**Kick-off: moving target track with target holders**

Range operators train infantry to shoot at figures that appear, cross the lane and fall when hit. They want one crossing figure and a fixed station with two figures side by side, all worked from a distance. The equipment sits behind a low berm. The lane is cleared of people before power goes on.

**Volume and cost**
- 200 sets a year.
- Works cost up to €7,000 a set, with at most €50,000 for tooling in all.

**Size and handling**
- Basic track no longer than 6 m. The figure crosses at least 2 m of it, from standstill to standstill, at either speed.
- Buyers must be able to lengthen the track later.
- With the figures down, nothing stands higher than 600 mm above the ground.
- Taken apart, no rigid piece is longer than 1.7 m, and no unit that two people lift is over 40 kg.
- Two people set it up on level ground with hand tools, without reaching under the track.

**Performance**
- Life-size figures, 850 to 1,100 mm high.
- Two speeds: a walk of at least 1.3 m/s and a run of at least 2 m/s.
- A figure rises or falls within 2 s, with a wind push of 30 N on each figure.
- A hit is reported and drops the figure. Shaking from the track must not count as a hit.
- If an end signal fails at a run, nothing breaks.

**Surroundings**
- Rain, dust, mud and strong sun, −20 to +45 °C.
- Electrical enclosures and motors to IP54.

**What it must fit**
- The range's 24 V battery and its signal line.
- The range's 12 mm ground stakes.
- A user's effects unit that rides with the moving figure: 2 kg, four M5 screws on a 55 × 210 mm pattern.

Choice of processes and suppliers is open.

---

**1. What the lane does to the machine**
- The raised figure's middle is 949 mm above the ground, 779 mm above the rail. A 30 N side wind gives 30 × 0.779 = 23 N·m. The loaded carriage, estimated at 30 kg, resists with 300 N × 47.5 mm = 14 N·m about its roller line. It would tip, so it must be held down.
- On the fixed pair, wind gives 2 × 30 × 0.61 = 37 N·m at the lifting shaft. I estimate the weight moment at 22 N·m. Together they peak at √(37² + 22²) = 43 N·m.

**2. One rail that holds the carriage captive**
- Two parallel rails would resist tipping by their width, but each joint then has two rails to align in the field.
- I take a single I-section, 120 wide and 135 high, 6 mm thick throughout. Four rollers run on the top flange, four under it and four beside the web.
- The height stacks the belt's return idlers (59 to 109 mm above ground) below the guide rollers (from 112.5 mm).
- It is extruded 6061-T6: 2,190 mm² × 2.7 g/cm³ = 5.9 kg/m, where steel would be 17.
- The 1.7 m limit asks for at least four sections in 5.9 m. I use five, so that the drive, switch and return holes stay out of two plain sections, of 935 and 1,435 mm, which can be repeated to lengthen the track. With both at 935 mm, the figure would cross only 1.71 m at the walk.

**3. The motor stays on the ground**
- A motor on the carriage adds 6 kg to 30 kg that must be stopped, and its current would pass through the moving cable.
- A fixed 24 V, 250 W motor drives a countershaft by V-belt. A 90 mm pulley on that shaft pulls a long steel-corded V-belt, pinned to both ends of the carriage.
- Two steps give both speeds at 1,200 rpm (125.7 rad/s), on a 44 mm output radius: 125.7 × 52/186 × 44 = 1.5 m/s, and 125.7 × 72/172 × 44 = 2.3 m/s, or an estimated 2.6 m/s running light. One belt fits both steps, and the motor base swings to slacken it.
- I allow 90 N for wind, rolling and cable: 90 × 2.3 = 207 W.
- A resistor limits starting and braking current to 24 / (0.22 + 0.3) = 46 A.

**4. Feeding a box that moves 3 m**
- A cable chain would need a trough about 1.5 m long on the ground, which fills with earth.
- Instead the cable turns round a 232 mm wheel on a trolley that runs at half the carriage's speed. A 3 mm wire rope draws the trolley back, and a spring keeps rope and cable tight.

**5. Stopping, and failing to stop**
- A 1,500 mm bar on the carriage reaches a proximity switch before each end. I estimate a stop in 260 mm at the walk and 670 mm at the run.
- The drive end has 305 mm in hand, so its switch moves 450 mm inwards for the run. The far end has 1,005 mm, which serves both speeds.
- If a switch fails, a 60 × 80 mm rubber bumper takes an estimated 140 J from the carriage and the turning drive in 40 mm, which is 3.5 kN on average.

**6. Lifting from inside a sealed box**
- A linear actuator on a 100 mm lever would need 430 N, and its wet rod would slide through a seal in grit. A turning shaft needs only an O-ring.
- A 50 N·m gearmotor with an 80 N·m brake drives one hub. The other hub runs on two 6002 bearings in the opposite wall.
- At 10 rpm, 88.5° takes 1.5 s. Rubber buffers stop both ends of the swing.
- Keys and a flat on the shaft time the position vane, so nobody sets it by hand.

**7. Telling a bullet from a bump**
- A sensor fixed to the shell's face would be shot away. A piezo ring sits low on the arm, and one M10 screw clamps the figure's base against it.
- Its angle stands on rubber grommets, to keep track noise out, though some still comes through the figure's second screw.
- The figure is an open-backed HDPE shell, 3.6 mm thick. Two screws free it for replacement.

**8. Spending the tooling money where pieces repeat**
- A pressure die for the 650 mm carriage body would take much of the tooling budget for 200 castings a year. Sand casting in A356 needs only patterns.
- One moulded acetal roller serves 23 places in a set, 4,600 a year, which carries a mould.

**Making**
- Rails: extrude, saw, mill the notches, drill in a jig.
- Feet, guards, holder plate, stand legs and switch brackets: laser-cut and bent 5052, with inside radii of one thickness or more; painted.
- Bumper brackets, tensioner and sensor angles: bent S355 steel, zinc plated.
- Carriage, trolley, drive frame, arms, hanger and cable wheel: sand cast A356 with draft and 3 mm fillets, then machined.
- Joint bars: cut, drilled or tapped mild steel, zinc plated.
- Boxes and lids: deep-drawn 3003, 2.5 mm, with large corner radii; holes after drawing.
- Figures and drive cover: thermoformed HDPE with draft.
- Shafts, hubs and pulleys: turned, with keyways cut where torque passes. Bearing housings: milled, bored and tapped.
- Gaskets: cut from EPDM sponge.
- Bought: motors, belts, bearings, contactor, switches, sensors, connectors, catches, bumpers, clamps and fasteners.

**Assembly**
1. Clinch the nuts into the feet. Screw on the rails from above, join them and fit the end switches.
2. Fit rollers to trolley and carriage, and run both on from the far end.
3. Fit idlers, pulleys, tensioner and bumpers.
4. Build the drive on its frame and screw it to the two drive feet.
5. Fit the control box with its lid, the drive cover, then the two holders with their lifting units.
6. Fit the holders' lids, then arms, hubs, sensors and figures.
7. Thread and tension belt, rope and cable. Stake seven feet and the fixed station's two bars, then connect the battery and test.

**Check against the brief**
- Length up to 6 m: met, 5.9 m of track. A figure lying down at the far bumper overhangs its end, to about 6.65 m.
- Crossing of 2 m: met at both speeds with the estimated stops, which are to be tested. At the walk the switches trip 1,690 mm apart: 1,690 + 2 × 260 = 2.21 m. At the run they trip 1,240 mm apart: 1,240 + 2 × 670 = 2.58 m. Stops as short as 155 mm and 380 mm would still make 2 m. The bumpers allow 3 m. This takes the 1,435 mm section next to the return end: at 935 mm the walk would give 1,190 + 2 × 260 = 1.71 m, and one more 935 mm section would make the track 6.3 m long, over the limit.
- Lengthening: met, by repeating a plain section, with longer belt, rope and cables.
- Height of 600 mm: met, about 480 mm. The moving holder's shaft is at 339 mm, and the sensor cover lies 141 mm above it. The effects unit's shelf is at 407 mm, which leaves 193 mm for the unit.
- Pieces up to 1.7 m: met; the switch bar is longest at 1.5 m.
- Units up to 40 kg: to be tested by weighing; the loaded carriage is estimated at 30 kg.
- Figure height of 850 to 1,100 mm: met, about 985 mm.
- Speeds: the walk is met, 1.5 m/s against 1.3. At 90 N the motor draws 12.5 × 90 × 1.5 / 250 = 6.8 A and loses 6.8 × (0.22 + 0.3) = 3.5 V with the resistor, less than the 12.5 × 0.3 = 3.8 V at its rating. The run is to be tested: it is 2.3 m/s at rated motor speed, but the resistor stays in circuit and lowers it to an estimated 2.1 m/s against the full 90 N.
- Rise or fall in 2 s in wind: met at rated speed, 1.5 s, with 50 N·m against 43.
- Hit reporting and rejection of shaking: to be tested.
- Failed end signal: to be tested at the run. The blow gives the lifting shaft's outer bearing an estimated 3.2 kN, above its rating of 2.8 kN at rest. That rating marks where dents reach a ten-thousandth of a ball's diameter; 3.2 / 2.8 = 1.14 times it deepens them slightly, and a bearing breaks only at several times it. The arm must still swing freely after the blow.
- IP54 and temperature range: to be tested, as are the open rollers and belts in mud. For strong sun, a stabilised HDPE grade must still be named for figures and drive cover.
- Hand-tool set-up: to be tested. Feet and joints are screwed from above or the side. The motor and switch cables cross under the rail, so they must be laid out before it is set down. The nuts of the bumper brackets and the tensioner lie under the rail's lower flange, so these stay on their sections, and trolley and carriage run on before the last section is joined.
- Battery and signal line: sealed connectors are fitted, but the buyer must still tell us the range's plugs and signal voltage.
- Stakes and effects unit: met, with 13 mm holes for the 12 mm stakes and a shelf with the M5 pattern, 55 × 210 mm.
- Cost and tooling: not costed; pieces, moulds, patterns, the rail's extrusion die and drawing tools must be priced against €7,000 and €50,000 before release. Sand casting, the common roller and bent sheet serve them.

Trade-offs, the first and last with a remedy:
- Belts and pulleys are open at the sides, so the cleared lane is essential. Hands come near them at set-up, and protection there is **missed**: side guards must cover the drive, idlers and return end, clear of the carriage. Their shape has to be worked out. At the drive they must clear the motor base, which swings through 23°, and the stepped pulley, which stands 32 mm out past the cover. At the return end the switch bar passes only 35 mm outside the tensioner. Their openings must keep fingers from the places where belt meets pulley. The guards come off to thread or shift a belt, so the battery must stay unplugged until they are back on.
- Rollers are changed with the carriage run off the rail.
- A holder that fails with its figure up opens only after its hubs are unbolted. The figure can then drop on whoever unbolts it, so it must come off first, by its two screws; the bare arm leans back on its buffer.

Open points, not yet in the model that follows; they hold up the release:
- Side guards, for safety.
- A stabilised HDPE grade for figures and drive cover, for strong sun.

design.py (build123d, millimetres) builds the pieces and their assembly, and ends with product, the parts list, where each made piece names the folder of its shop programs. Its other words: bodies: what moves as one, the first standing still; joins: how the copies of a body hold; joints: a tree, each at 0 in the pose drawn; holds_by: the pair that keeps a setting, or hand, or load; stops: copies that meet at the end of a range; couples: gears, screws, belts and cables; springs: their two ends; cables: drawn only; order: each copy with the way it comes from, and how far; show: about six seconds of the product at work; stands: false if it is held, hung or bolted down; mounted: what a wall, door or bench holds; in_place: wound, tied or threaded where it sits; carries: the load of its use; yearly: how many are made in a year; spec: the ratings, loads, sizes and flows of such a product. Part 1 of 4:

FILE: design.py
"""Moving target track: rail, belt drive, carriage, cable trolley, and two target holders with three mannequins."""
from functools import cache, partial
from math import acos, asin, atan2, ceil, copysign, cos, degrees, exp, hypot, pi, radians, sin, tan

from build123d import *


UP, DOWN, FAR, NEAR, AHEAD, BACK = (0, 0, 1), (0, 0, -1), (0, 1, 0), (0, -1, 0), (1, 0, 0), (-1, 0, 0)
SIDES = (1, -1)
BASE = (Align.CENTER, Align.CENTER, Align.MIN)
CLEAR = {3: 3.2, 5: 5.5, 6: 6.6, 8: 9, 10: 11}  # clearance hole for each screw
DRAFT, CAST_R = 1.5, 3

# Track
JOINTS = (1330, 2400, 3335, 4770)
ENDS = (0, *JOINTS, 5900)
RAIL_W, RAIL_H, RAIL_T, ROOT_R = 120, 135, 6, 4
FOOT_H, FOOT_T, FOOT_L, FOOT_TOP, FOOT_W, FOOT_LEAN = 35, 3, 540, 68, 132, 15
WEB, SILL, TOP = RAIL_T / 2, FOOT_H + RAIL_T, FOOT_H + RAIL_H
DRIVE_FEET, PLAIN_FEET, ROPE_FEET, ANCHOR_FOOT = (200, 550), (1190, 2305, 2795, 4685), (790, 5545), 3810
FEET = sorted((*DRIVE_FEET, *PLAIN_FEET, *ROPE_FEET, ANCHOR_FOOT))
FOOT_Y, DRIVE_FOOT_Y, GAUGE = 30, -25, 44  # middles of the feet; screws either side of the web
GUARDED, CLIPPED = (PLAIN_FEET[0], ROPE_FEET[1]), (*PLAIN_FEET[1:], ANCHOR_FOOT)
CLIP_REACH, SUPPLY_CLIP_Y, SUPPLY_Y = 14, 118, 134  # the switch cable is clipped along the flange's edge, the supply cable on the feet
SUPPLY_OUT_Y = 320  # the supply cable crosses under the rope on the ground, and comes to its clamp round the end of the anchor foot
CLINCH, CLINCH_SHANK = {6: (8.7, 11, 4), 8: (10.5, 12.7, 5.5)}, 0.9  # hole, body and height of the nuts in the feet, so that all is screwed on from above
STAKE_HOLE, STAKE_Y, MOUNT_STAKES = 13, 85, (-245, 405)  # the feet and the double holder's bars are fixed down with 12 mm stakes or anchor bolts
NOTCH_X, NOTCH_Z, END_NOTCH_X, END_NOTCH_R = 640, 95, 5820, 8  # the rail is cut down square under the drive cover
BAR_L, BAR_W, BAR_T, TAPPED_BAR_T, BAR_Z, BAR_HOLES = 170, 24, 4, 10, 148, (-65, -25, 25, 65)
SPLICE_L, SPLICE_T, SPLICE_X = 80, 8, 20
GUARD_T, GUARD_H, GUARD_Y = 2, 34, -29
ANGLE_T, ANGLE_W, ANGLE_HOLES = 4, 50, (200, 240)
TENSIONER_HOLES, TENSIONER_Y, TAKE_UP = (-60, -30), -53, 8
SWITCH_X, SWITCH_Z, SWITCH_T, SWITCH_L, SWITCH_FRONT, SWITCH_TAIL, SWITCH_HOLES = (1870, 5060), 75, 3, 216, -52, 110, (145, 195)
SWITCH_ROOF, SWITCH_D, SWITCH_GAP, PLUG_Y, PLUG_Z, PLUG_WALL = 106, 18, 4, -26, 80, 32
# The carriage stops 260 after a switch trips, or 670 on the fast step. It has 305 to the drive end's bumper and 1005 to the other.
SWITCH_SHIFT = 450  # for the fast step the drive end's switch moves in to a second pair of holes, which leaves 755
SPARE_X, SPARE_Y, SPARE_R = 1620, 135, ceil(SWITCH_SHIFT / (2 * pi))  # its cable has that much to spare, in one turn on the ground
# If a switch fails, a bumper takes 80 J in 32 of squeeze, or 140 J on the fast step in 40; the running gear is clear for 40.
BUMPER_Y, BUMPER_Z, BUMPER_D, BUMPER_L, BUMPER_T, BUMPER_HOLES = 93, 88, 60, 80, 10, (50, 115)

# Wheels: each runs on a 608 bearing, on a spacer and an M8 screw
ROLLER_D, WHEEL_W, SPACER_L, SPACER_D, AXLE_HOLE, BEARING_W = 50, 20, 12, 12, 8.2, 7
WHEEL_SEAT, WHEEL_LIP = 21.9, 21.4  # the bearing snaps in behind the lip, which keeps it when the plastic is wet or warm
WHEEL_MID = SPACER_L + BEARING_W / 2
VEE_W, VEE_DEPTH, DRIVE_BELT_H = 10, 11, 8  # groove for Z and XPZ belts, ISO 4183
BELT_Y, BELT_D, ROPE_Y, ROPE_Z, ROPE_D = -WEB - WHEEL_MID, 8, 160, 95, 3
BELT_PULLEY_D, ROPE_PULLEY_D = 70, 86
IDLERS, IDLER_Z = (1055, 5630), 84  # the belt returns 12 above the flange, and sags 4
GUIDE_PULLEY, TENSION_X, TENSION_Z, END_PULLEY = (5745, 91), 5815, 98, (5865, 150)  # all lie inside the belt; the two grooves keep it on the roller between them
SLOT_WASHER, LOCK_WASHER, LARGE_WASHER = (24, 8.4, 2), (21, 8.4, 4), (18, 6.4, 1.6)  # ISO 7093 M8, DIN 7349 M8, ISO 7093 M6

# Drive
SHAFT_X, SHAFT_Z, SHAFT_D, SHAFT_PLAY, SHAFT_ENDS = 550, 140, 20, 0.05, (-298, -6)
KEY_W, KEY_L, KEY_Y, KEY_DEPTH = 6, 80, -52, 3.5  # DIN 6885 A
OUTPUT_D, STEP_D, MOTOR_STEP_D, BOSS_D, BOSS_L = 90, (190, 176), (56, 76), 44, 12  # one belt fits both steps: 1.5 or 2.3 m/s at 1200 rpm, an eighth more running light
STEP_Y, LIGHTENING_R, LIGHTENING_D = -94, 46, 25
FRAME_Y, FRAME_IN, FRAME_WEB, FRAME_SIDE, FRAME_FOOT, FRAME_HOLES, FRAME_GAUGE = -196, 68, 10, 30, 12, (200, 570), 50
UNIT_PITCH, COLLAR_SET = 71, 19  # holes and set screw of a 20 mm two-bolt flange bearing
MOTOR_X, MOTOR_Z, MOTOR_D, MOTOR_L, MOTOR_FACE, MOTOR_SHAFT, MOTOR_HOLES = 330, 138, 100, 180, -108, 14, (118, 70)
BASE_Z, BASE_T, BASE_W, PIVOT, PIVOT_D, PIVOT_L, LOCK_R, LOCK_SWING = 78, 5, 133, (345, 45), 12, 216, 55, (-13, 10)  # the motor base is one bent plate
COVER = [(62, 14), (62, -100), (335, -100), (466, -312), (604, -312), (604, 14)]
COVER_Z, COVER_H, COVER_T, COVER_RIM, COVER_HOLES, COVER_HOLE_Y = 282, 25, 3.5, (9, 7), (150, 450), -17
SCREEN_X, SCREEN_T, SCREEN_HOLES, SCREEN_HOLE_Z, STRAP_Z = (90, 505), 3, (130, 290, 450), 70, 207  # the cover's bracket on the far side of the web

# Carriage and trolley
CARRIAGE_X, CARRIAGE_L, DECK, WALL, INSIDE, RIB_OUT, SKIRT_Z = 3150, 650, 235, 10, 63, 122, 94
RIB_X, ROLLER_X, GUIDE_X, LUG_Z, LUG_IN = (234, 320), 277, 335, 138, 18
OVER_Z, UNDER_Z, GUIDE_Y = TOP + ROLLER_D / 2, TOP - RAIL_T - ROLLER_D / 2 - 0.8, WEB + ROLLER_D / 2 + 0.5  # rollers over and under the flange, and beside the web
TRAVEL, EYE_Z, BLOCK_Y, BLOCK_Z, TURNBUCKLES = (-835, 2165), 190, 100, 108, (320, 140)
TRIP_L, TRIP_W, TRIP_T = 1500, 30, 8
HOLDER_X, PLATE_T, PLATE_SPACER, PLATE_HOLES, PLATE_GAUGE, PLATE_SINK = 130, 6, 18, (-110, 60), 30, 13.6
STAND_T, STAND_W, STAND_H, STAND_X, STAND_HOLES, STAND_GAUGE, SHELF = 4, 104, 168, (-273, -222, -140), (-296, -116), 25, (75, 230)
SHELF_X = (STAND_X[0] + STAND_X[1]) / 2
HANGER_HOLES, HANGER_HOLE_Y, HANGER_T, ROPE_EYE_Z = (168, 208), 99, 10, 133
SADDLE, SADDLE_PITCH, SADDLE_AXIS, SADDLE_BORE = (30, 59, 45), 40, 21, 11  # clamp DIN 3015-1 size 4, whose rubber insert squeezes the cable by 1
SADDLE_X, PLATE_ANGLE_Z, PLATE_ANGLE_PITCH = 28, 218, 36  # the clamp from the hanger's back, and the screws of its plate
ROPE_SPRING, ROPE_FREE, ROPE_STROKE, ROPE_STUD_L = (18, 1.8, 50), 75, 12, 95  # outside, wire and fitted length; it keeps rope and cable at 30 to 80 N
TROLLEY_X, TROLLEY_BASE, TROLLEY_LOW, HUMP_L, HUMP_Z, HUMP_T = 2225, 135, 122, 105, 252, 8
NEAR_UNDER_X, NEAR_GUIDE_X, FRONT_GUIDE_X = 25, -45, 90  # the near guide trails the front one, against the twist of cable and rope
CABLE_Y, CABLE_D, CABLE_WHEEL_D, CABLE_WHEEL_W, CABLE_AXLE, SLEEVE_D, SPOKES = 220, 12, 232, 36, (-85, 158), 20, 6
CABLE_R, CABLE_RIM = CABLE_WHEEL_D / 2 - 8, 28
BUSH_D, BUSH_L, END_FLOAT = 23, 30, 2  # plain bush, ISO 3547
OUTRIGGER_X, OUTRIGGER_Z, OUTRIGGER_HOLES, OUTRIGGER_HOLE_Z = -182, 110, (-200, -166), 178

# Boxes
LID_TOP, BOX_T, BOX_R, BOX_FLOOR_R, LIP, LIP_R, LID_H, LID_R, LID_PLAY = 140, 2.5, 30, 12, 18, 6, 15, 4, 1  # wall and lip
GASKET_T, GASKET_GAP, GASKET_W, SEAL_WASHER_T = 6, 4, 8, 1
HOLDER_BOX, CONTROL_BOX, CONTROL_AT, BOX_SPACER, PILLAR_D = (336, 336), (370, 214), (368, 189), 12, 18  # the catches have 76 to swing in before the cover's bracket
BOX_H = LID_TOP - BOX_T - GASKET_GAP
CONTROL_FIXINGS, HOLDER_FIXINGS = [(x, y) for x in (220, 530) for y in (125, 225)], [(x, s * 96) for x in (-120, 10) for s in SIDES]
CATCH_T, RIVET_Y, RIVET_Z, RIVET_D, PORT_D, SMALL_PORT_D = 0.8, 12, -32, 4, 20, 12
PANEL_THREAD = {"Socket": PORT_D, "Plug": PORT_D, "Toggle": SMALL_PORT_D, "Breaker": SMALL_PORT_D, "Vent": SMALL_PORT_D, "Switch plug": PORT_D, "Proximity switch": SWITCH_D}
PANEL_PLAY, PANEL_NUT_T = 0.5, 4
CARD, CARD_HOLES, CARD_T, STANDOFF_H, CARD_X = (80, 120), (70, 110), 1.6, 12, -85
TERMINALS, TERMINAL_PITCH = {"J1": (-32, 42), "J2": (-32, -32), "J3": (32, 42)}, 5.08  # first pole of supply, output and signals
UNIT_X, CONTACTOR_Y, CONTACTOR_PITCH, CONTACTOR_H, RESISTOR_Y, RESISTOR_PITCH, RESISTOR_H, UNIT_FOOT = 60, -35, 120, 70, 70, 184, 32, 3
UNIT_SCREWS = [(UNIT_X + s * pitch / 2, y) for y, pitch in ((CONTACTOR_Y, CONTACTOR_PITCH), (RESISTOR_Y, RESISTOR_PITCH)) for s in SIDES]

# Holders
AXIS_X, AXIS_Z, SWING, LIFT_SHAFT, SHAFT_REACH = 107, 80, 88.5, 15, 202
PAD, PAD_OFF, PAD_PITCH, PAD_T = 92, -16, 72, 3
PAD_TAP, PAD_SEAL_R, PAD_GROOVE = 16, 6, (3, 1.5)  # blind screw holes inside the groove for an O-ring 100 x 2
HOUSING_L, LIFT_BEARING, COLLAR_D, VANE_GAP, VANE_R, VANE_T, VANE_FLAT = 30, (32, 9), 20, 12, 44, 2, 5
VANE_SPAN = SWING + 12  # the switch's two eyes stand 18 degrees apart: the vane uncovers one 3 degrees before up, the other 3 before down
VANE_SWITCH, VANE_SWITCH_PITCH, VANE_SWITCH_EAR, VANE_SWITCH_TAP = Rot(0, 0, SWING / 2 - 180) * Pos(37), 36, 3, 13
LIFT_KEY, LIFT_KEY_DEPTH = (28, 5), 3  # DIN 6885 A; keys in both hubs and a flat in the vane time it to the arm
LIFT_SEAT, LIFT_RELIEF, LEAD_ANGLE, SEAL_LEAD, SEAT_LEAD = LIFT_BEARING[0] - 0.01, 27, 30, 1.5, 0.8
KEEPER, VANE_SPACER_BORE = (-23, 0), 15.25  # a washer keeps the outer rings; the vane's screw and spacer clamp the inner ones
ARM_IN, ARM_T, ARM_OUT, FLOOR_Z, FLOOR_T, RIM_H, RIM_T, TRAY = 204, 10, 232, 110, 8, 16, 7, (-97, 62)
HUB_D, HUB_T, HUB_BOSS, HUB_L, HUB_PITCH, HUB_SET = 70, 6, 30, 41, 50, 26  # round hubs with set screws
TWIN_X, TWIN_Y, TWIN_W, DOUBLE_AT, MOUNT, MOUNT_ENDS, MOUNT_T = -35, 292, 336, (1999, -1794), 40, (-290, 450), 3
BUFFER_D, BUFFER_L, LID_BUFFER_X, WALL_BUFFER_Z, STOP_BAR = 25, 50, 27, 32, (270, 40, 8)  # a bar behind each buffer spreads the gearmotor's full torque
SEAT_X, SEAT, TURN, CLAMP_Z, SHELL_T = -81, 95, 30, 44, 3.6  # the mannequin is a shell with a flat seat and an open back, which is turned against the track
SIDE_SEAT, CLEAT_X, CLEAT_Z, CLEAT_W, CLEAT_FOOT, WASHER_T = 140, 47, 26, 28, 26, 1.6  # a second seat, screwed to a cleat, keeps it from turning on the sensor's screw
CLEAT_Y = SHELL_T - SIDE_SEAT
CLAMP_D, CLAMP_T, CAP_D, CAP_L, CAP_T, CAP_BEAD, CUSHION_D, CUSHION_T, SQUEEZE = 76, 10, 80, 52, 2.5, 2, 50, 3, 0.5
SENSOR_D, SENSOR_L, SENSOR_PITCH, SENSOR_ANGLE_T, GROMMET_H, GROMMETS = 54, 18, 38, 3, 4, [(x, s * 22) for x in (-38, 30) for s in SIDES]
LEAD_D, LEAD_X, LEAD_REACH = 5, -58, 12  # the sensor's cable is clipped inside the far cheek, level with the shaft
SENSOR_X = SEAT_X + SHELL_T  # the shell lies hard on the sensor, and a cushion under the clamp keeps it pressed there
# Mannequin, row by row: height, left edge, right edge, depth, lean of the crest, crease beside the arms
FIGURE = [(-20, -148, 156, 112, 0.2, 0), (50, -148, 156, 112, 0.2, 0), (105, -148, 158, 112, 0.2, 0), (145, -148, 166, 112, 0.15, 0),
          (190, -148, 171, 110, 0.1, 0), (250, -147, 162, 104, 0, 0), (315, -144, 155, 100, 0, 0), (390, -138, 154, 100, 0, 0),
          (445, -148, 203, 110, -0.1, 8), (500, -160, 254, 117, -0.2, 24), (555, -157, 272, 120, -0.25, 28), (610, -141, 247, 116, -0.2, 20),
          (660, -116, 229, 106, -0.15, 4), (698, -82, 217, 90, -0.1, 0), (730, -52, 202, 72, -0.15, 0), (750, -43, 166, 56, -0.2, 0),
          (770, -44, 145, 56, -0.25, 0), (786, -50, 136, 92, -0.35, 0), (808, -54, 122, 97, -0.35, 0), (848, -58, 115, 98, -0.3, 0),
          (884, -59, 111, 92, -0.3, 0), (902, -70, 111, 115, -0.25, 0), (924, -66, 104, 106, -0.1, 0), (954, -42, 86, 80, 0, 0),
          (977, -12, 58, 38, 0, 0), (988, 4, 42, -10, 0, 0)]


def on(x, y, z, way=UP):
    """A place whose z axis points that way."""
    return Plane((x, y, z), z_dir=way).location


def holes(d, places, depth):
    """Holes that go in against the z axis of each place."""
    with Locations(*places):
        Cylinder(d / 2, depth, align=(Align.CENTER, Align.CENTER, Align.MAX), mode=Mode.SUBTRACT)


def outline(corners, radius=0):
    with BuildSketch() as sketch:
        with BuildLine():
            Polyline(corners, close=True)
        make_face()
        if radius:
            fillet(sketch.vertices(), radius)
    face = sketch.face()
    return face if face.normal_at().Z > 0 else -face


def bent(middle, thickness, radius):
    """The section of a bent sheet, from its middle line and its inside radius."""
    points = [Vector(point) for point in middle]
    ways = [(b - a).normalized() for a, b in zip(points, points[1:])]
    mitres = [Vector(UP).cross(a + b) * thickness / 2 / (1 + a.dot(b)) for a, b in zip([ways[0], *ways], [*ways, ways[-1]])]
    with BuildSketch() as sketch:
        add(outline([p + m for p, m in zip(points, mitres)] + [p - m for p, m in zip(points, mitres)][::-1]))
        for p, m, a, b in zip(points[1:], mitres[1:], ways, ways[1:]):
            for side, r in ((1, radius), (-1, radius + thickness)):
                fillet(sketch.vertices().sort_by_distance(p + m * side * copysign(1, a.cross(b).Z))[0], r)
    return sketch.sketch


def prism(shape, plane, length, taper=0, both=False, mode=Mode.ADD):
    """Extrudes a flat shape from a plane, in the part that is being built."""
    way = plane.z_dir * copysign(1, length)
    with BuildPart() as feature:
        extrude(plane * shape, abs(length), dir=way, both=both)
        if taper:
            draft(feature.faces() - feature.faces().filter_by(plane), Plane(plane.origin, z_dir=way), taper)
    add(feature.part, mode=mode)


def blend(part, longer=0):
    """Fillets the inside corners of a casting that are longer than that."""
    normals = {}
    for face in part.faces():
        for edge in face.edges().filter_by(lambda edge: edge.length > longer):
            normals.setdefault(edge, []).append(face.normal_at(edge @ 0.5))
    fillet([edge for edge, (a, *b) in normals.items() if b and a.dot(b[0]) < 0.9 and part.solid().is_inside(edge @ 0.5 + (a - b[0]) * 0.1)], CAST_R)


def turned(section):
    """Revolves a half section of (radius, z) about z, in the part that is being built."""
    revolve(Plane.XZ * outline(section), Axis.Z)


def vee_angle(d):
    return 34 if d <= 84 else 38  # ISO 4183


def vee(d, z):
    root = VEE_W / 2 - VEE_DEPTH * tan(radians(vee_angle(d) / 2))
    return [(d / 2, z - VEE_W / 2), (d / 2 - VEE_DEPTH, z - root), (d / 2 - VEE_DEPTH, z + root), (d / 2, z + VEE_W / 2)]


def ring(outside, bore, length):
    with BuildPart() as part:
        Cylinder(outside / 2, length, align=BASE)
        Hole(bore / 2)
    return part.part


# ---- Track
def rail_section():
    w, h, t = RAIL_W / 2, RAIL_H, RAIL_T
    half = [(w, 0), (w, t), (WEB, t), (WEB, h - t), (w, h - t), (w, h)]
    with BuildSketch() as sketch:
        add(outline(half + [(-y, z) for y, z in reversed(half)]))
        fillet(sketch.vertices().filter_by(lambda v: abs(v.X) < RAIL_T), ROOT_R)
    return sketch.sketch


BUMPER_X = [CARRIAGE_X + end + s * (CARRIAGE_L / 2 + BUMPER_L) for end, s in zip(TRAVEL, (-1, 1))]
FOOT_SCREWS = [(x, s * GAUGE) for x in FEET for s in SIDES]
SPLICE_SCREWS = [(x + a * SPLICE_X, s * GAUGE) for x in JOINTS for a in SIDES for s in SIDES]
BUMPER_SCREWS = [(x + s * a, GAUGE) for x, s in zip(BUMPER_X, (-1, 1)) for a in BUMPER_HOLES]
TENSIONER_SCREWS = [(TENSION_X + a, TENSIONER_Y) for a in TENSIONER_HOLES]
SWITCH_SCREWS = [(x - s * a, SWITCH_Z - 5) for x, s in zip(SWITCH_X, SIDES) for a in SWITCH_HOLES]
SCREEN_SCREWS = [(x, SCREEN_HOLE_Z) for x in SCREEN_HOLES]
WEB_HOLES = {CLEAR[10]: [(x + a, BAR_Z) for x in JOINTS for a in BAR_HOLES], CLEAR[6]: SWITCH_SCREWS + SCREEN_SCREWS + [(x + SWITCH_SHIFT, z) for x, z in SWITCH_SCREWS[:2]],
             AXLE_HOLE: [*((x, IDLER_Z) for x in IDLERS), GUIDE_PULLEY, END_PULLEY],
             25: [(TENSION_X, TENSION_Z)]}  # a hex key holds the tensioner's screw through the web


def rail(number):
    start, end = ENDS[number:number + 2]
    with BuildPart() as part:
        prism(rail_section(), Plane.YZ, end - start)
        holes(CLEAR[6], [on(x - start, y, 0, DOWN) for x, y in FOOT_SCREWS + SPLICE_SCREWS + TENSIONER_SCREWS if start < x < end], RAIL_T)
        if places := [on(x - start, y, 0, DOWN) for x, y in BUMPER_SCREWS if start < x < end]:
            holes(CLEAR[10], places, RAIL_T)
        for d, spots in WEB_HOLES.items():
            if places := [on(x - start, -WEB, z - FOOT_H, NEAR) for x, z in spots if start < x < end]:
                holes(d, places, RAIL_T)
    return part.part


def make_drive_rail():
    with BuildPart() as part:
        add(rail(0))
        with Locations((NOTCH_X / 2, 0, NOTCH_Z - FOOT_H)):
            Box(NOTCH_X, RAIL_W, RAIL_H, align=BASE, mode=Mode.SUBTRACT)
    return part.part


def make_switch_rail():
    return rail(1)


def make_anchor_rail():
    return rail(2)


def make_plain_rail():
    return rail(3)


def make_return_rail():
    with BuildPart() as part:
        add(rail(4))
        with BuildSketch(Plane.XY.offset(RAIL_H)):  # the end pulley rises through the flange
            with Locations((END_NOTCH_X - ENDS[4], -WEB - ROOT_R)):
                RectangleRounded(RAIL_W, RAIL_W, END_NOTCH_R, align=(Align.MIN, Align.MAX))
        extrude(amount=-RAIL_T, mode=Mode.SUBTRACT)
    return part.part

def foot(middle, fixings, staked=True):
    top, low, high = FOOT_TOP / 2, FOOT_T / 2, FOOT_H - FOOT_T / 2
    half = [(FOOT_W / 2, low), (top + (high - low) * tan(radians(FOOT_LEAN)), low), (top, high)]
    with BuildPart() as part:
        prism(bent(half + [(-x, z) for x, z in reversed(half)], FOOT_T, FOOT_T), Plane.XZ.offset(-middle), FOOT_L / 2, both=True)
        for size, x, y in [(6, 0, GAUGE), (6, 0, -GAUGE), *fixings]:
            holes(CLINCH[size][0], [on(x, y, FOOT_H)], FOOT_T)
        if staked:
            holes(STAKE_HOLE, [on(0, STAKE_Y, FOOT_H)], FOOT_T)
    return part.part


def make_foot():
    return foot(FOOT_Y, [(6, 0, SUPPLY_CLIP_Y)])


def make_bracket_foot():
    return foot(FOOT_Y, [(6, 0, y) for y in ANGLE_HOLES])


def drive_foot(number):
    x = DRIVE_FEET[number]
    return foot(DRIVE_FOOT_Y, [(8, FRAME_HOLES[number] - x, FRAME_Y + s * FRAME_GAUGE) for s in SIDES]
                + [(6, a - x, y) for a, y in CONTROL_FIXINGS if abs(a - x) < FOOT_TOP], staked=False)


def make_motor_foot():
    return drive_foot(0)

def make_shaft_foot():
    return drive_foot(1)


def joint_bar(thickness, hole):
    with BuildPart() as part:
        Box(BAR_L, BAR_W, thickness, align=BASE)
        holes(hole, [on(x, 0, thickness) for x in BAR_HOLES], thickness)
    return part.part


def make_joint_bar():
    return joint_bar(BAR_T, CLEAR[10])


def make_tapped_bar():
    return joint_bar(TAPPED_BAR_T, 10)


def make_splice_plate():
    with BuildPart() as part:
        with BuildSketch():
            RectangleRounded(SPLICE_L, RAIL_W, 5)
        extrude(amount=SPLICE_T)
        with GridLocations(2 * SPLICE_X, 2 * GAUGE, 2, 2):
            Hole(3)
    return part.part


def make_belt_guard():
    low, high = GUARD_T / 2, GUARD_H - GUARD_T / 2
    with BuildPart() as part:
        prism(bent([(-RAIL_W / 2 + 2, low), (GUARD_Y, low), (GUARD_Y, high), (-WEB - 2, high)], GUARD_T, GUARD_T), Plane.YZ, 30, both=True)
        holes(CLEAR[6], [on(0, -GAUGE, GUARD_T)], GUARD_T)
    return part.part


ANGLE_Y = ROPE_Y + WHEEL_MID


def make_rope_angle():
    y, low = ANGLE_Y + ANGLE_T / 2, ANGLE_T / 2
    with BuildPart() as part:
        prism(bent([(ANGLE_HOLES[1] + 14, low), (y, low), (y, ROPE_Z - FOOT_H + 20)], ANGLE_T, 5), Plane.YZ, ANGLE_W / 2, both=True)
        holes(CLEAR[6], [on(0, y, ANGLE_T) for y in ANGLE_HOLES], ANGLE_T)
        holes(AXLE_HOLE, [on(0, ANGLE_Y, ROPE_Z - FOOT_H, NEAR)], ANGLE_T)
    return part.part


TENSIONER_FACE = BELT_Y - WHEEL_MID - SLOT_WASHER[2]


def make_tensioner():
    y, low, top = TENSIONER_FACE - ANGLE_T / 2, ANGLE_T / 2, TENSION_Z - SILL + TAKE_UP + 15
    with BuildPart() as part:
        prism(bent([(TENSIONER_Y - 12, low), (y, low), (y, top)], ANGLE_T, 5), Plane.YZ.offset(-75), 95)
        prism(outline([(-80, 26), (-40, 26), (-16, top), (-80, top)]), Plane.XZ, RAIL_W, mode=Mode.SUBTRACT)
        with BuildSketch(Plane.XZ):  # the roller is pushed down its slot onto the belt
            with Locations((0, TENSION_Z - SILL)):
                SlotCenterToCenter(2 * TAKE_UP, AXLE_HOLE, rotation=90)
        extrude(amount=RAIL_W, mode=Mode.SUBTRACT)
        holes(CLEAR[6], [on(x, TENSIONER_Y, ANGLE_T) for x in TENSIONER_HOLES], ANGLE_T)
    return part.part


def make_left_switch_bracket():
    t, half = SWITCH_T, SWITCH_L / 2
    back, front, roof, low, lip, eave = -WEB - t / 2, SWITCH_FRONT + t / 2, SWITCH_ROOF - t / 2, 52, 56, SWITCH_ROOF - 10
    with BuildPart() as part:
        prism(bent([(back, low), (back, roof), (front, roof), (front, lip)], t, t), Plane.YZ.offset(-half), SWITCH_L - 10)
        prism(bent([(half - 10, front), (half - t / 2, front), (half - t / 2, -WEB - 2 * t)], t, t), Plane.XY.offset(PLUG_Z), PLUG_WALL / 2, both=True)
        prism(outline([(-half, low), (-half - SWITCH_TAIL, low), (-half - SWITCH_TAIL, eave), (-half, eave)]), Plane.XZ.offset(WEB), t)
        holes(CLEAR[6], [on(x - SWITCH_X[0], -WEB, z, FAR) for x, z in SWITCH_SCREWS[:2]], t)
        holes(SWITCH_D + PANEL_PLAY, [on(0, SWITCH_FRONT, SWITCH_Z, NEAR)], t)  # M18 x 1 proximity switch
        holes(PORT_D + PANEL_PLAY, [on(half, PLUG_Y, PLUG_Z, AHEAD)], t)
    return part.part


def make_right_switch_bracket():
    return mirror(make_left_switch_bracket(), Plane.YZ)


def make_bumper_bracket():
    t, r, z = BUMPER_T, BUMPER_D / 2, BUMPER_Z - SILL
    inner, outer, low = 14, BUMPER_Y + r, z + 12
    with BuildPart() as part:
        prism(bent([(BUMPER_HOLES[1] + 17, t / 2), (t / 2, t / 2), (t / 2, low)], t, 15), Plane.XZ.offset(-outer), outer - inner)
        prism(outline([(BUMPER_Y - r - 5, low), (outer, low), (outer - 15, z + r), (BUMPER_Y - r + 10, z + r)]), Plane.YZ, t)  # the trolley passes over the rest
        holes(CLEAR[10], [on(x, GAUGE, t) for x in BUMPER_HOLES] + [on(t, BUMPER_Y, z, AHEAD)], t)
    return part.part


def make_drive_bumper_bracket():
    return mirror(make_bumper_bracket(), Plane.YZ)


# ---- Wheels, on the axle's z with the wall at 0
WHEEL_LOW, WHEEL_HIGH = WHEEL_MID - WHEEL_W / 2, WHEEL_MID + WHEEL_W / 2
SEAT_TOP = SPACER_L + BEARING_W + 0.1
BEARING_SEAT = [(11.5, WHEEL_HIGH), (11.5, SEAT_TOP + 3), (WHEEL_LIP / 2, SEAT_TOP + 0.8), (WHEEL_LIP / 2, SEAT_TOP),
                (WHEEL_SEAT / 2, SEAT_TOP), (WHEEL_SEAT / 2, SPACER_L), (9.5, SPACER_L), (9.5, WHEEL_LOW)]  # for a 608 bearing


def make_roller():
    r, hub, lean, web = ROLLER_D / 2, 14, 0.2, 1.5
    half = [(hub - lean, WHEEL_W / 2), (hub, web), (r - 3.4, web), (r - 3.2, WHEEL_W / 2), (r - lean, WHEEL_W / 2), (r, 2.5)]
    with BuildPart() as part:
        turned([*((x, WHEEL_MID - z) for x, z in half), *((x, WHEEL_MID + z) for x, z in reversed(half)),
                (11.5 + lean, WHEEL_HIGH), *BEARING_SEAT[1:-1], (9.5, SPACER_L - 1.5), (11.5, SPACER_L - 3), (11.5 + lean, WHEEL_LOW)])
        fillet(part.edges().filter_by(lambda edge: abs(edge.center().Z - WHEEL_MID) == web), 1)
    return part.part


def sheave(d):
    with BuildPart() as part:
        turned([(d / 2, WHEEL_LOW), *vee(d, WHEEL_MID), (d / 2, WHEEL_HIGH), *BEARING_SEAT])
    return part.part


def make_belt_pulley():
    return sheave(BELT_PULLEY_D)


def make_rope_pulley():
    return sheave(ROPE_PULLEY_D)


def make_axle_spacer():
    return ring(SPACER_D, AXLE_HOLE, SPACER_L)


def make_plate_spacer():
    return ring(PILLAR_D, CLEAR[6], PLATE_SPACER)


def make_box_spacer():
    return ring(PILLAR_D, CLEAR[6], BOX_SPACER)


# ---- Drive
KEYWAY = {SHAFT_D: (KEY_W, 12.8), MOTOR_SHAFT: (5, 9.3), LIFT_SHAFT: (5, 9.8)}  # DIN 6885: width, and floor from the axis


def keyed_bore(bore, length, set_screw_z, boss):
    """Bore and keyway from z = 0, and an M6 set screw over the key."""
    width, floor = KEYWAY[bore]
    with BuildSketch() as sketch:
        Circle(bore / 2)
        Rectangle(floor, width, align=(Align.MIN, Align.CENTER))
    extrude(sketch.sketch, length, mode=Mode.SUBTRACT)
    holes(6, [on(boss / 2, 0, set_screw_z, AHEAD)], boss / 2)


def pulley(steps, bore):
    """A boss at z = 0, then one V groove in each step."""
    section = [(0, 0), (BOSS_D / 2, 0), (BOSS_D / 2, BOSS_L)]
    for k, d in enumerate(steps):
        z = BOSS_L + k * WHEEL_W
        section += [(d / 2, z), *vee(d, z + WHEEL_W / 2), (d / 2, z + WHEEL_W)]
    length = section[-1][1]
    with BuildPart() as part:
        turned([*section, (0, length)])
        keyed_bore(bore, length, BOSS_L / 2, BOSS_D)
    return part.part


def make_output_pulley():
    return pulley([OUTPUT_D], SHAFT_D)


def make_motor_pulley():
    return pulley(MOTOR_STEP_D, MOTOR_SHAFT)


def make_stepped_pulley():
    with BuildPart() as part:
        add(pulley(STEP_D[::-1], SHAFT_D))
        with PolarLocations(LIGHTENING_R, 6, start_angle=30):
            Hole(LIGHTENING_D / 2)
    return part.part


def make_countershaft():
    with BuildPart() as part:
        Cylinder((SHAFT_D - SHAFT_PLAY) / 2, SHAFT_ENDS[1] - SHAFT_ENDS[0], align=BASE)
        with BuildSketch(Plane.YZ.offset(SHAFT_D / 2 - KEY_DEPTH)):
            with Locations((0, KEY_Y - SHAFT_ENDS[0])):
                SlotOverall(KEY_L, KEY_W, rotation=90)
        extrude(amount=KEY_W, mode=Mode.SUBTRACT)
    return part.part


PIN_Y = FRAME_IN + FRAME_SIDE + 2


def make_pivot_shaft():
    with BuildPart() as part:
        Cylinder(PIVOT_D / 2, PIVOT_L)
        holes(3, [on(PIVOT_D / 2, 0, s * PIN_Y, AHEAD) for s in SIDES], PIVOT_D)
    return part.part


FRAME_BACK = SHAFT_X + 42


def make_drive_frame():
    x, z, low = SHAFT_X, SHAFT_Z, FOOT_H
    side = [(180, low), (240, low), (260, 12), (325, 12), (385, low), (FRAME_BACK, low), (x + 39, z), (x + 25, COVER_Z), (x - 25, COVER_Z),
            (x - 39, z), (505, 108), (400, 82), (250, 76), (180, 62)]
    pockets = [[(187, 42), (242, 42), (242, 67), (187, 56)], [(250, 34), (264, 18), (322, 18), (333, 26), (333, 72), (250, 69)],
               [(357, 42), (425, 42), (425, 81), (398, 75), (357, 73)], [(432, 42), (502, 42), (502, 100), (432, 83)],
               [(x - 38, 42), (x + 35, 42), (x + 33, z), (x + 19, COVER_Z - 7), (x - 19, COVER_Z - 7), (x - 33, z)]]
    tray = [(440, low), (FRAME_BACK, low), (FRAME_BACK, low + FRAME_FOOT), (518, low + FRAME_FOOT), (518, 104), (510, 104), (510, low + 8), (448, low + 8), (448, 86), (440, 86)]
    with BuildPart() as part:
        prism(outline(side), Plane.XZ.offset(FRAME_IN), FRAME_SIDE, taper=DRAFT)
        for pocket in pockets:
            prism(outline(pocket, 4), Plane.XZ.offset(FRAME_IN + FRAME_SIDE), FRAME_WEB - FRAME_SIDE, taper=DRAFT, mode=Mode.SUBTRACT)
        mirror(about=Plane.XZ)
        prism(outline(tray), Plane.XZ, FRAME_IN, both=True)
        prism(outline([(180, low), (222, low), (222, low + FRAME_FOOT), (180, low + FRAME_FOOT)]), Plane.XZ, FRAME_IN, both=True)
        blend(part, 25)
        with BuildSketch(Plane.XZ):  # curved slots for the bolt that locks the motor base
            with BuildLine():
                play = degrees(1 / LOCK_R)
                arc = CenterArc(PIVOT, LOCK_R, 180 - LOCK_SWING[1] + play, LOCK_SWING[1] - LOCK_SWING[0] - 2 * play)
            SlotArc(arc, 10)
        extrude(amount=FRAME_IN + FRAME_WEB, both=True, mode=Mode.SUBTRACT)
        for d, a, b in ((25, x, z), (8, x, z - UNIT_PITCH / 2), (8, x, z + UNIT_PITCH / 2), (PIVOT_D + 0.2, *PIVOT)):
            holes(d, [on(a, FRAME_IN + FRAME_SIDE, b, FAR)], 2 * (FRAME_IN + FRAME_SIDE))
        holes(CLEAR[8], [on(a, s * FRAME_GAUGE, low + FRAME_FOOT) for a in FRAME_HOLES for s in SIDES], FRAME_FOOT)
        holes(6, [on(x, -FRAME_IN - FRAME_WEB, STRAP_Z, NEAR)], FRAME_WEB)
    return part.part


def make_motor_base():
    y, top, low, half = (BASE_W - BASE_T) / 2, BASE_Z - BASE_T / 2, PIVOT[1] - 17, 82
    with BuildPart() as part:
        prism(bent([(-y, low), (-y, top), (y, top), (y, low)], BASE_T, 6.5), Plane.YZ.offset(MOTOR_X), half, both=True)
        with Locations((MOTOR_X, 0, BASE_Z)):
            with GridLocations(*MOTOR_HOLES, 2, 2):
                Hole(CLEAR[8] / 2)
        holes(PIVOT_D + 0.5, [on(PIVOT[0], BASE_W / 2, PIVOT[1], FAR)], BASE_W)
        holes(CLEAR[8], [on(PIVOT[0] - LOCK_R, BASE_W / 2, PIVOT[1], FAR)], BASE_T)
    return part.part


def make_cover_bracket():
    y, top = WEB + SCREEN_T / 2, COVER_Z - SCREEN_T / 2
    with BuildPart() as part:
        prism(bent([(y, SCREEN_HOLE_Z - 18), (y, top), (COVER_HOLE_Y - 13, top)], SCREEN_T, SCREEN_T), Plane.YZ.offset(SCREEN_X[0]), SCREEN_X[1] - SCREEN_X[0])
        holes(CLEAR[6], [on(x, WEB, z, NEAR) for x, z in SCREEN_SCREWS], SCREEN_T)
        holes(CLEAR[6], [on(x, COVER_HOLE_Y, COVER_Z) for x in COVER_HOLES], SCREEN_T)
    return part.part


def cover_form(wall, below=0):
    """The cover's outside, or what lies that wall inside it: a crown on a stepped rim, whose edge is at z = 0."""
    lean, (rim_w, rim_h) = 5, COVER_RIM
    with BuildPart() as part:
        for wide, high, radius in ((rim_w, rim_h, 5), (0, COVER_H + COVER_T, 8)):
            with BuildSketch(Plane.XY.offset(-below)):
                add(outline(COVER, 22))
                if grow := wide + below * tan(radians(lean)) - wall:
                    offset(amount=grow)
            extrude(amount=below + high - wall, taper=lean)
            fillet(part.edges().group_by(Axis.Z)[-1], radius - wall)
        fillet(part.faces().filter_by(Plane.XY).sort_by(Axis.Z)[1].inner_wires()[0].edges(), 2 + wall)
    return part.part


def make_drive_cover():
    with BuildPart() as part:
        add(cover_form(0))
        add(cover_form(COVER_T), mode=Mode.SUBTRACT)
        holes(8, [on(x, COVER_HOLE_Y, COVER_H + COVER_T) for x in COVER_HOLES], COVER_T)
    return part.part


# ---- Carriage and trolley, with x from their middles
def guide_lugs(places):
    for x, side in places:
        lug = [(x - 28, INSIDE), (x - 16, LUG_IN), (x + 16, LUG_IN), (x + 22, INSIDE)]
        prism(outline([(a if x > 0 else 2 * x - a, side * y) for a, y in lug]), Plane.XY.offset(LUG_Z), WALL)


def axle_holes(rollers, guides):
    holes(AXLE_HOLE, [on(x, side * (INSIDE + WALL), z, (0, side, 0)) for x, side, z in rollers], WALL)
    holes(AXLE_HOLE, [on(x, side * GUIDE_Y, LUG_Z, DOWN) for x, side in guides], WALL)


CARRIAGE_ROLLERS = [(a * ROLLER_X, s, z) for z in (OVER_Z, UNDER_Z) for a in SIDES for s in SIDES]
CARRIAGE_GUIDES = [(a * GUIDE_X, s) for a in SIDES for s in SIDES]
TROLLEY_ROLLERS = [(TROLLEY_BASE, 1, OVER_Z), (-TROLLEY_BASE, 1, OVER_Z), (0, -1, OVER_Z), (0, 1, UNDER_Z), (NEAR_UNDER_X, -1, UNDER_Z)]
TROLLEY_GUIDES = [(FRONT_GUIDE_X, 1), (-TROLLEY_BASE, 1), (NEAR_GUIDE_X, -1)]
PLATE_SCREWS = [(x, s * PLATE_GAUGE) for x in PLATE_HOLES for s in SIDES]
STAND_SCREWS = [(x, s * STAND_GAUGE) for x in STAND_HOLES for s in SIDES]
STRIKER_Z = BUMPER_Z - BUMPER_D / 2


def make_carriage_body():
    end, knee, waist, wall = CARRIAGE_L / 2, RIB_X[0] - WALL / 2, TOP + 8, Plane.XZ.offset(INSIDE)
    with BuildPart() as part:
        prism(outline([(-2, DECK), (-2, waist), (knee, waist), (knee, SKIRT_Z), (end + 2, SKIRT_Z), (end + 2, DECK)]), wall, WALL, taper=DRAFT)
        for x, extra in zip(RIB_X, (0, 3)):
            a, b = x - WALL / 2 - 1, x + WALL / 2 + 1 + extra
            prism(outline([(a, SKIRT_Z), (b, SKIRT_Z), (b, DECK), (a, DECK)]), wall, RIB_OUT - INSIDE, taper=DRAFT)
        fillet(part.edges().group_by(Axis.Y)[0].filter_by(Axis.X).group_by(Axis.Z)[-1], 22)
        prism(outline([(RIB_X[0], SKIRT_Z), (RIB_X[1], SKIRT_Z), (RIB_X[1], 2 * BLOCK_Z - SKIRT_Z), (RIB_X[0], 2 * BLOCK_Z - SKIRT_Z)]), wall, BLOCK_Y - INSIDE, taper=DRAFT)
        blend(part, 20)
        prism(outline([(0, DECK), (0, DECK - WALL), (end - WALL - 4, DECK - WALL), (end - WALL, DECK - WALL - 4), (end - WALL, TOP + 5), (end, TOP + 5), (end, DECK)]), Plane.XZ, INSIDE)
        mirror(about=Plane.XZ)
        # the far end rib goes on down, to meet the bumper's whole face
        prism(outline([(a, STRIKER_Z), (b, STRIKER_Z), (b, BLOCK_Z), (a, BLOCK_Z)]), Plane.XZ.offset(-INSIDE), INSIDE - RIB_OUT, taper=DRAFT)
        with Locations((end / 2, 0, 0)):
            Box(end, 3 * RIB_OUT, DECK, align=BASE, mode=Mode.INTERSECT)
        with Locations(on(end, 0, DECK - 19, AHEAD)):
            Cylinder(13, 3, align=BASE)
        mirror(about=Plane.YZ)
        guide_lugs(CARRIAGE_GUIDES)
        blend(part, 90)
        axle_holes(CARRIAGE_ROLLERS, CARRIAGE_GUIDES)
        holes(CLEAR[10], [on(s * end, BELT_Y, EYE_Z, (s, 0, 0)) for s in SIDES], WALL)
        holes(6, [on(x, y, DECK) for x, y in STAND_SCREWS + [(HOLDER_X + x, y) for x, y in PLATE_SCREWS]], WALL)
        holes(8, [on(-end, HANGER_HOLE_Y, z, BACK) for z in HANGER_HOLES], WALL + 2)
        holes(8, [on(s * ROLLER_X, -BLOCK_Y, BLOCK_Z, NEAR) for s in SIDES], BLOCK_Y - INSIDE)
    return part.part


def make_switch_bar():
    with BuildPart() as part:
        with BuildSketch():
            RectangleRounded(TRIP_L, TRIP_W, 5)
            with GridLocations(2 * ROLLER_X, 0, 2, 1):
                RectangleRounded(40, BLOCK_Z - SWITCH_Z + 14, 5, align=(Align.CENTER, Align.MIN))
        extrude(amount=TRIP_T)
        holes(CLEAR[8], [on(s * ROLLER_X, BLOCK_Z - SWITCH_Z, TRIP_T) for s in SIDES], TRIP_T)
    return part.part


def make_holder_plate():
    y, t, front = HOLDER_BOX[1] / 2 + 1 + PLATE_T / 2, PLATE_T, -HOLDER_BOX[0] / 2
    with BuildPart() as part:
        prism(bent([(-y, 36), (-y, t / 2), (y, t / 2), (y, 36)], t, 9), Plane.YZ.offset(front), 208)
        prism(outline([(0, -y + 24), (110, -y + 60), (110, y - 60), (0, y - 24)]), Plane.XY, t)
        with Locations(*((x, y, t) for x, y in PLATE_SCREWS)):
            CounterSinkHole(CLEAR[6] / 2, PLATE_SINK / 2, counter_sink_angle=90)
        holes(CLEAR[8], [on(x, y, t) for x, y in HOLDER_FIXINGS], t)
    return part.part

def leg(foot_x, head_x, screw_x):
    """One leg of the stand: a foot, an upright, and a lip under the shelf."""
    low, high, toe = STAND_T / 2, STAND_H - STAND_T / 2, copysign(1, screw_x - foot_x)
    with BuildPart() as part:
        prism(bent([(screw_x + 13 * toe, low), (foot_x, low), (head_x, high), (SHELF_X + toe, high)], STAND_T, 5), Plane.XZ, STAND_W / 2, both=True)
        holes(CLEAR[6], [on(screw_x, s * STAND_GAUGE, STAND_T) for s in SIDES], STAND_T)
    return part.part


def make_stand_post():
    return leg(STAND_X[0], STAND_X[0], STAND_HOLES[0])


def make_stand_strut():
    return leg(STAND_X[2], STAND_X[1], STAND_HOLES[1])


def make_shelf():
    with BuildPart() as part:
        with BuildSketch():
            RectangleRounded(*SHELF, 4)
        extrude(amount=STAND_T)
        with GridLocations(SHELF[0] - 20, SHELF[1] - 20, 2, 2):
            Hole(CLEAR[5] / 2)
    return part.part


SADDLE_Z = CABLE_AXLE[1] + CABLE_R - SADDLE_AXIS
ANGLE_SCREWS = [(CABLE_Y + s * PLATE_ANGLE_PITCH / 2, PLATE_ANGLE_Z) for s in SIDES]

def make_hanger():
    """Lies in (y, z) of the carriage, with its back at 0."""
    y, z = CABLE_Y, SADDLE_Z - 10
    body = [(76, 148), (135, 140), (ROPE_Y - 10, ROPE_EYE_Z - 13), (ROPE_Y + 14, ROPE_EYE_Z - 13), (200, 120), (285, 86), (340, 94), (340, 114), (308, 112), (303, 140), (326, 160),
            (y + 32, z - 14), (y + 32, z), (y - 32, z), (y - 36, z - 14), (135, 212), (124, 228), (76, 228)]
    with BuildPart() as part:
        prism(outline(body, 5), Plane.XY, HANGER_T, taper=2)
        prism(outline([(125, 178), (280, 124), (284, 134), (y + 5, 160), (y + 5, z - 30), (y - 5, z - 30), (y - 5, 162), (128, 189)], 3), Plane.XY.offset(HANGER_T), 16, taper=2)
        blend(part)
        holes(CLEAR[8], [on(HANGER_HOLE_Y, a, HANGER_T) for a in HANGER_HOLES], HANGER_T)
        holes(CLEAR[6], [on(ROPE_Y, ROPE_EYE_Z, HANGER_T)], HANGER_T)
        holes(6, [on(*spot, HANGER_T) for spot in ANGLE_SCREWS], HANGER_T)
    return part.part


def make_clamp_plate():
    """Lies on the hanger's back, at x = 0, and bends over its top."""
    t, top = ANGLE_T, SADDLE_Z - ANGLE_T / 2
    with BuildPart() as part:
        prism(bent([(-t / 2, PLATE_ANGLE_Z - 18), (-t / 2, top), (SADDLE_X + SADDLE[0] / 2, top)], t, 5), Plane.XZ.offset(-CABLE_Y), 31, both=True)
        holes(CLEAR[6], [on(0, y, z, AHEAD) for y, z in ANGLE_SCREWS] + [on(SADDLE_X, CABLE_Y + s * SADDLE_PITCH / 2, SADDLE_Z) for s in SIDES], t)
    return part.part


def make_rope_spring():
    outside, wire, length = ROPE_SPRING
    return ring(outside, outside - 2 * wire, length)


AXLE_FACE = CABLE_Y - CABLE_WHEEL_W / 2 - END_FLOAT / 2


def make_trolley_chassis():
    eave, low, (x, z) = HUMP_Z - 42, TROLLEY_LOW, CABLE_AXLE
    roof = [(HUMP_L, eave), (12, HUMP_Z - 4), (-12, HUMP_Z - 4), (-HUMP_L, eave)]
    far = [(-214, 160), (-165, low), (116, low), (120, 154), (160, 180), (160, 210), (135, 214), *roof, (-150, 214), (-214, 196)]
    near = [(-HUMP_L, eave - 12), (-70, low), (50, low), (HUMP_L, eave - 12), *roof]
    with BuildPart() as part:
        prism(outline(roof + [(a, b - HUMP_T) for a, b in reversed(roof)]), Plane.XZ, INSIDE, both=True)
        prism(outline(near), Plane.XZ.offset(INSIDE), WALL, taper=DRAFT)
        with BuildPart(mode=Mode.PRIVATE) as outrigger:  # drawn on the near side, and mirrored
            prism(outline(far), Plane.XZ.offset(INSIDE), WALL, taper=DRAFT)
            with BuildSketch(Plane.XZ.offset(INSIDE + WALL)):
                with Locations((x, z)):
                    Circle(19)
            extrude(amount=AXLE_FACE - INSIDE - WALL, taper=DRAFT)
            with BuildSketch(Plane.XZ.offset(INSIDE + WALL - 1)):
                add(outline([(x - 6, z + 7), (x + 4, z - 7), (14, HUMP_Z - 20), (4, HUMP_Z - 7)]))
            with BuildSketch(Plane.XZ.offset(AXLE_FACE - 4)):
                add(outline([(x - 2, z + 3), (x + 2, z - 3), (x + 17, z + 10), (x + 13, z + 16)]))
            loft()
        mirror(outrigger.part, Plane.XZ)
        guide_lugs(TROLLEY_GUIDES)
        blend(part, 12)
        axle_holes(TROLLEY_ROLLERS, TROLLEY_GUIDES)
        holes(6, [on(a, INSIDE + WALL, OUTRIGGER_HOLE_Z, FAR) for a in OUTRIGGER_HOLES], WALL)
        holes(12, [on(x, AXLE_FACE, z, FAR)], 30)
    return part.part


def make_trolley_bracket():
    t = ANGLE_T
    inner, outer, shelf = INSIDE + WALL + t / 2, ROPE_Y - WHEEL_MID - t / 2, OUTRIGGER_HOLE_Z - 24
    with BuildPart() as part:
        prism(bent([(inner, OUTRIGGER_HOLE_Z + 12), (inner, shelf), (outer, shelf), (outer, OUTRIGGER_Z - 16)], t, 5), Plane.YZ.offset(OUTRIGGER_X), 31, both=True)
        holes(CLEAR[6], [on(x, INSIDE + WALL, OUTRIGGER_HOLE_Z, NEAR) for x in OUTRIGGER_HOLES], t)
        holes(AXLE_HOLE, [on(OUTRIGGER_X, ROPE_Y - WHEEL_MID, OUTRIGGER_Z, FAR)], t)
    return part.part


def make_cable_wheel():
    r, rim, half = CABLE_WHEEL_D / 2, CABLE_RIM / 2, CABLE_WHEEL_W / 2
    floor = CABLE_R - CABLE_D / 2
    with BuildPart() as part:
        turned([(floor - 7, 0), (r, 0), (r - 0.5, rim), (floor - 6, rim)])
        turned([(0, 0), (19, 0), (18, half), (0, half)])
        with BuildSketch(mode=Mode.PRIVATE) as spokes:
            Circle(floor - 4)
            Circle(floor - 9, mode=Mode.SUBTRACT)
            Circle(21)
            with PolarLocations((floor + 10) / 2, SPOKES):
                Rectangle(floor - 22, 10)
            fillet([corner for window in spokes.face().inner_wires() for corner in window.vertices()], CAST_R)
        prism(spokes.sketch, Plane.XY, 9, taper=5)
        mirror(about=Plane.XY)
        with BuildSketch(Plane.XZ):
            with Locations((CABLE_R + 1 + 10, 0)):
                SlotCenterToCenter(20, CABLE_D + 2)
        revolve(axis=Axis.Z, mode=Mode.SUBTRACT)
        Hole(BUSH_D / 2)
    return part.part


SLEEVE_BORE, SLEEVE_L, SLEEVE_FLANGE = 12.5, CABLE_WHEEL_W + END_FLOAT, (30, 3)
SLEEVE = [(SLEEVE_D / 2 - 0.04, 0), (SLEEVE_D / 2 - 0.04, SLEEVE_L), (SLEEVE_FLANGE[0] / 2, SLEEVE_L), (SLEEVE_FLANGE[0] / 2, SLEEVE_L + SLEEVE_FLANGE[1])]


def make_wheel_sleeve():
    with BuildPart() as part:
        turned([(SLEEVE_BORE / 2, 0), *SLEEVE, (SLEEVE_BORE / 2, SLEEVE[-1][1])])
    return part.part


# ---- Boxes, from the middle of their floors
def plan(size, grow):
    with BuildSketch() as sketch:
        RectangleRounded(size[0] + 2 * grow, size[1] + 2 * grow, BOX_R + grow)
    return sketch.sketch


def box_form(size, wall, spread):
    """What lies inside and above a drawn box's outer face, or its inner face with wall."""
    with BuildPart() as part:
        prism(plan(size, -wall), Plane.XY.offset(wall), BOX_H - BOX_T)
        fillet(part.edges().group_by(Axis.Z)[0], BOX_FLOOR_R - wall)
        prism(plan(size, spread), Plane.XY.offset(BOX_H - BOX_T + wall), 20)
        fillet(part.faces().filter_by(Plane.XY).sort_by(Axis.Z)[1].inner_wires()[0].edges(), LIP_R + wall)
    return part.part


def lid_form(size, wall, below=0):
    with BuildPart() as part:
        prism(plan(size, LIP + LID_PLAY + BOX_T - wall), Plane.XY.offset(LID_TOP - wall), wall - LID_H - below)
        fillet(part.edges().group_by(Axis.Z)[-1], LID_R + BOX_T - wall)
    return part.part


def wall_at(size, way, along, z):
    """A place on a box's wall, with z outward."""
    return on(way[0] * size[0] / 2 or along, way[1] * size[1] / 2 or along, z, way)


def catch_places(size, spots):
    return [Plane(wall_at(size, way, along, BOX_H).position, x_dir=way, z_dir=UP).location for way, along in spots]


def rivet_places(catches, lift=0):
    return [place * on(lift, s * RIVET_Y, RIVET_Z, AHEAD) for place in catches for s in SIDES]


def card_places(z):
    return [on(CARD_X + a * CARD_HOLES[0] / 2, b * CARD_HOLES[1] / 2, z) for a in SIDES for b in SIDES]


HOLDER_CATCHES = catch_places(HOLDER_BOX, [(BACK, 80), (BACK, -80), (AHEAD, 80), (AHEAD, -80), (NEAR, -15), (FAR, -15)])
CONTROL_CATCHES = catch_places(CONTROL_BOX, [(BACK, 0), (AHEAD, 0), (NEAR, 90), (NEAR, -90), (FAR, 90), (FAR, -90)])
HOLDER_PORTS = {"Socket": [(NEAR, -72, 80)], "Plug": [(FAR, -112, 70), (FAR, -62, 60)], "Toggle": [(NEAR, -118, 85)], "Breaker": [], "Vent": [(FAR, -66, 102)]}
CONTROL_PORTS = {"Socket": [(BACK, 58, 80), (BACK, -19, 40), (BACK, -58, 48)], "Plug": [(AHEAD, -58, 40), (AHEAD, -18, 40), (AHEAD, 45, 40)],
                 "Toggle": [(BACK, 21, 42)], "Breaker": [(AHEAD, 56, 90)], "Vent": [(BACK, 58, 40)]}
PAD_SCREWS = [(PAD_OFF + a * PAD_PITCH / 2, PAD_OFF + b * PAD_PITCH / 2) for a in SIDES for b in SIDES]


def box(size, catches, ports):
    with BuildPart() as part:
        add(box_form(size, 0, LIP + 10))
        add(box_form(size, BOX_T, LIP + 20), mode=Mode.SUBTRACT)
        prism(plan(size, LIP), Plane.XY, BOX_H, mode=Mode.INTERSECT)
        holes(RIVET_D + 0.1, rivet_places(catches), BOX_T)
        holes(4.2, card_places(BOX_T), BOX_T)
        for kind, spots in ports.items():
            for spot in spots:
                holes(PANEL_THREAD[kind] + PANEL_PLAY, [wall_at(size, *spot)], BOX_T)
    return part.part


def make_holder_housing():
    with BuildPart() as part:
        add(box(HOLDER_BOX, HOLDER_CATCHES, HOLDER_PORTS))
        holes(CLEAR[8], [on(x, y, BOX_T) for x, y in HOLDER_FIXINGS], BOX_T)
        holes(CLEAR[6], [wall_at(HOLDER_BOX, AHEAD, 0, WALL_BUFFER_Z)], BOX_T)
        for way in (NEAR, FAR):
            holes(COLLAR_D + 2, [wall_at(HOLDER_BOX, way, AXIS_X, AXIS_Z)], BOX_T)
            holes(CLEAR[6], [wall_at(HOLDER_BOX, way, AXIS_X + x, AXIS_Z + z) for x, z in PAD_SCREWS], BOX_T)
    return part.part
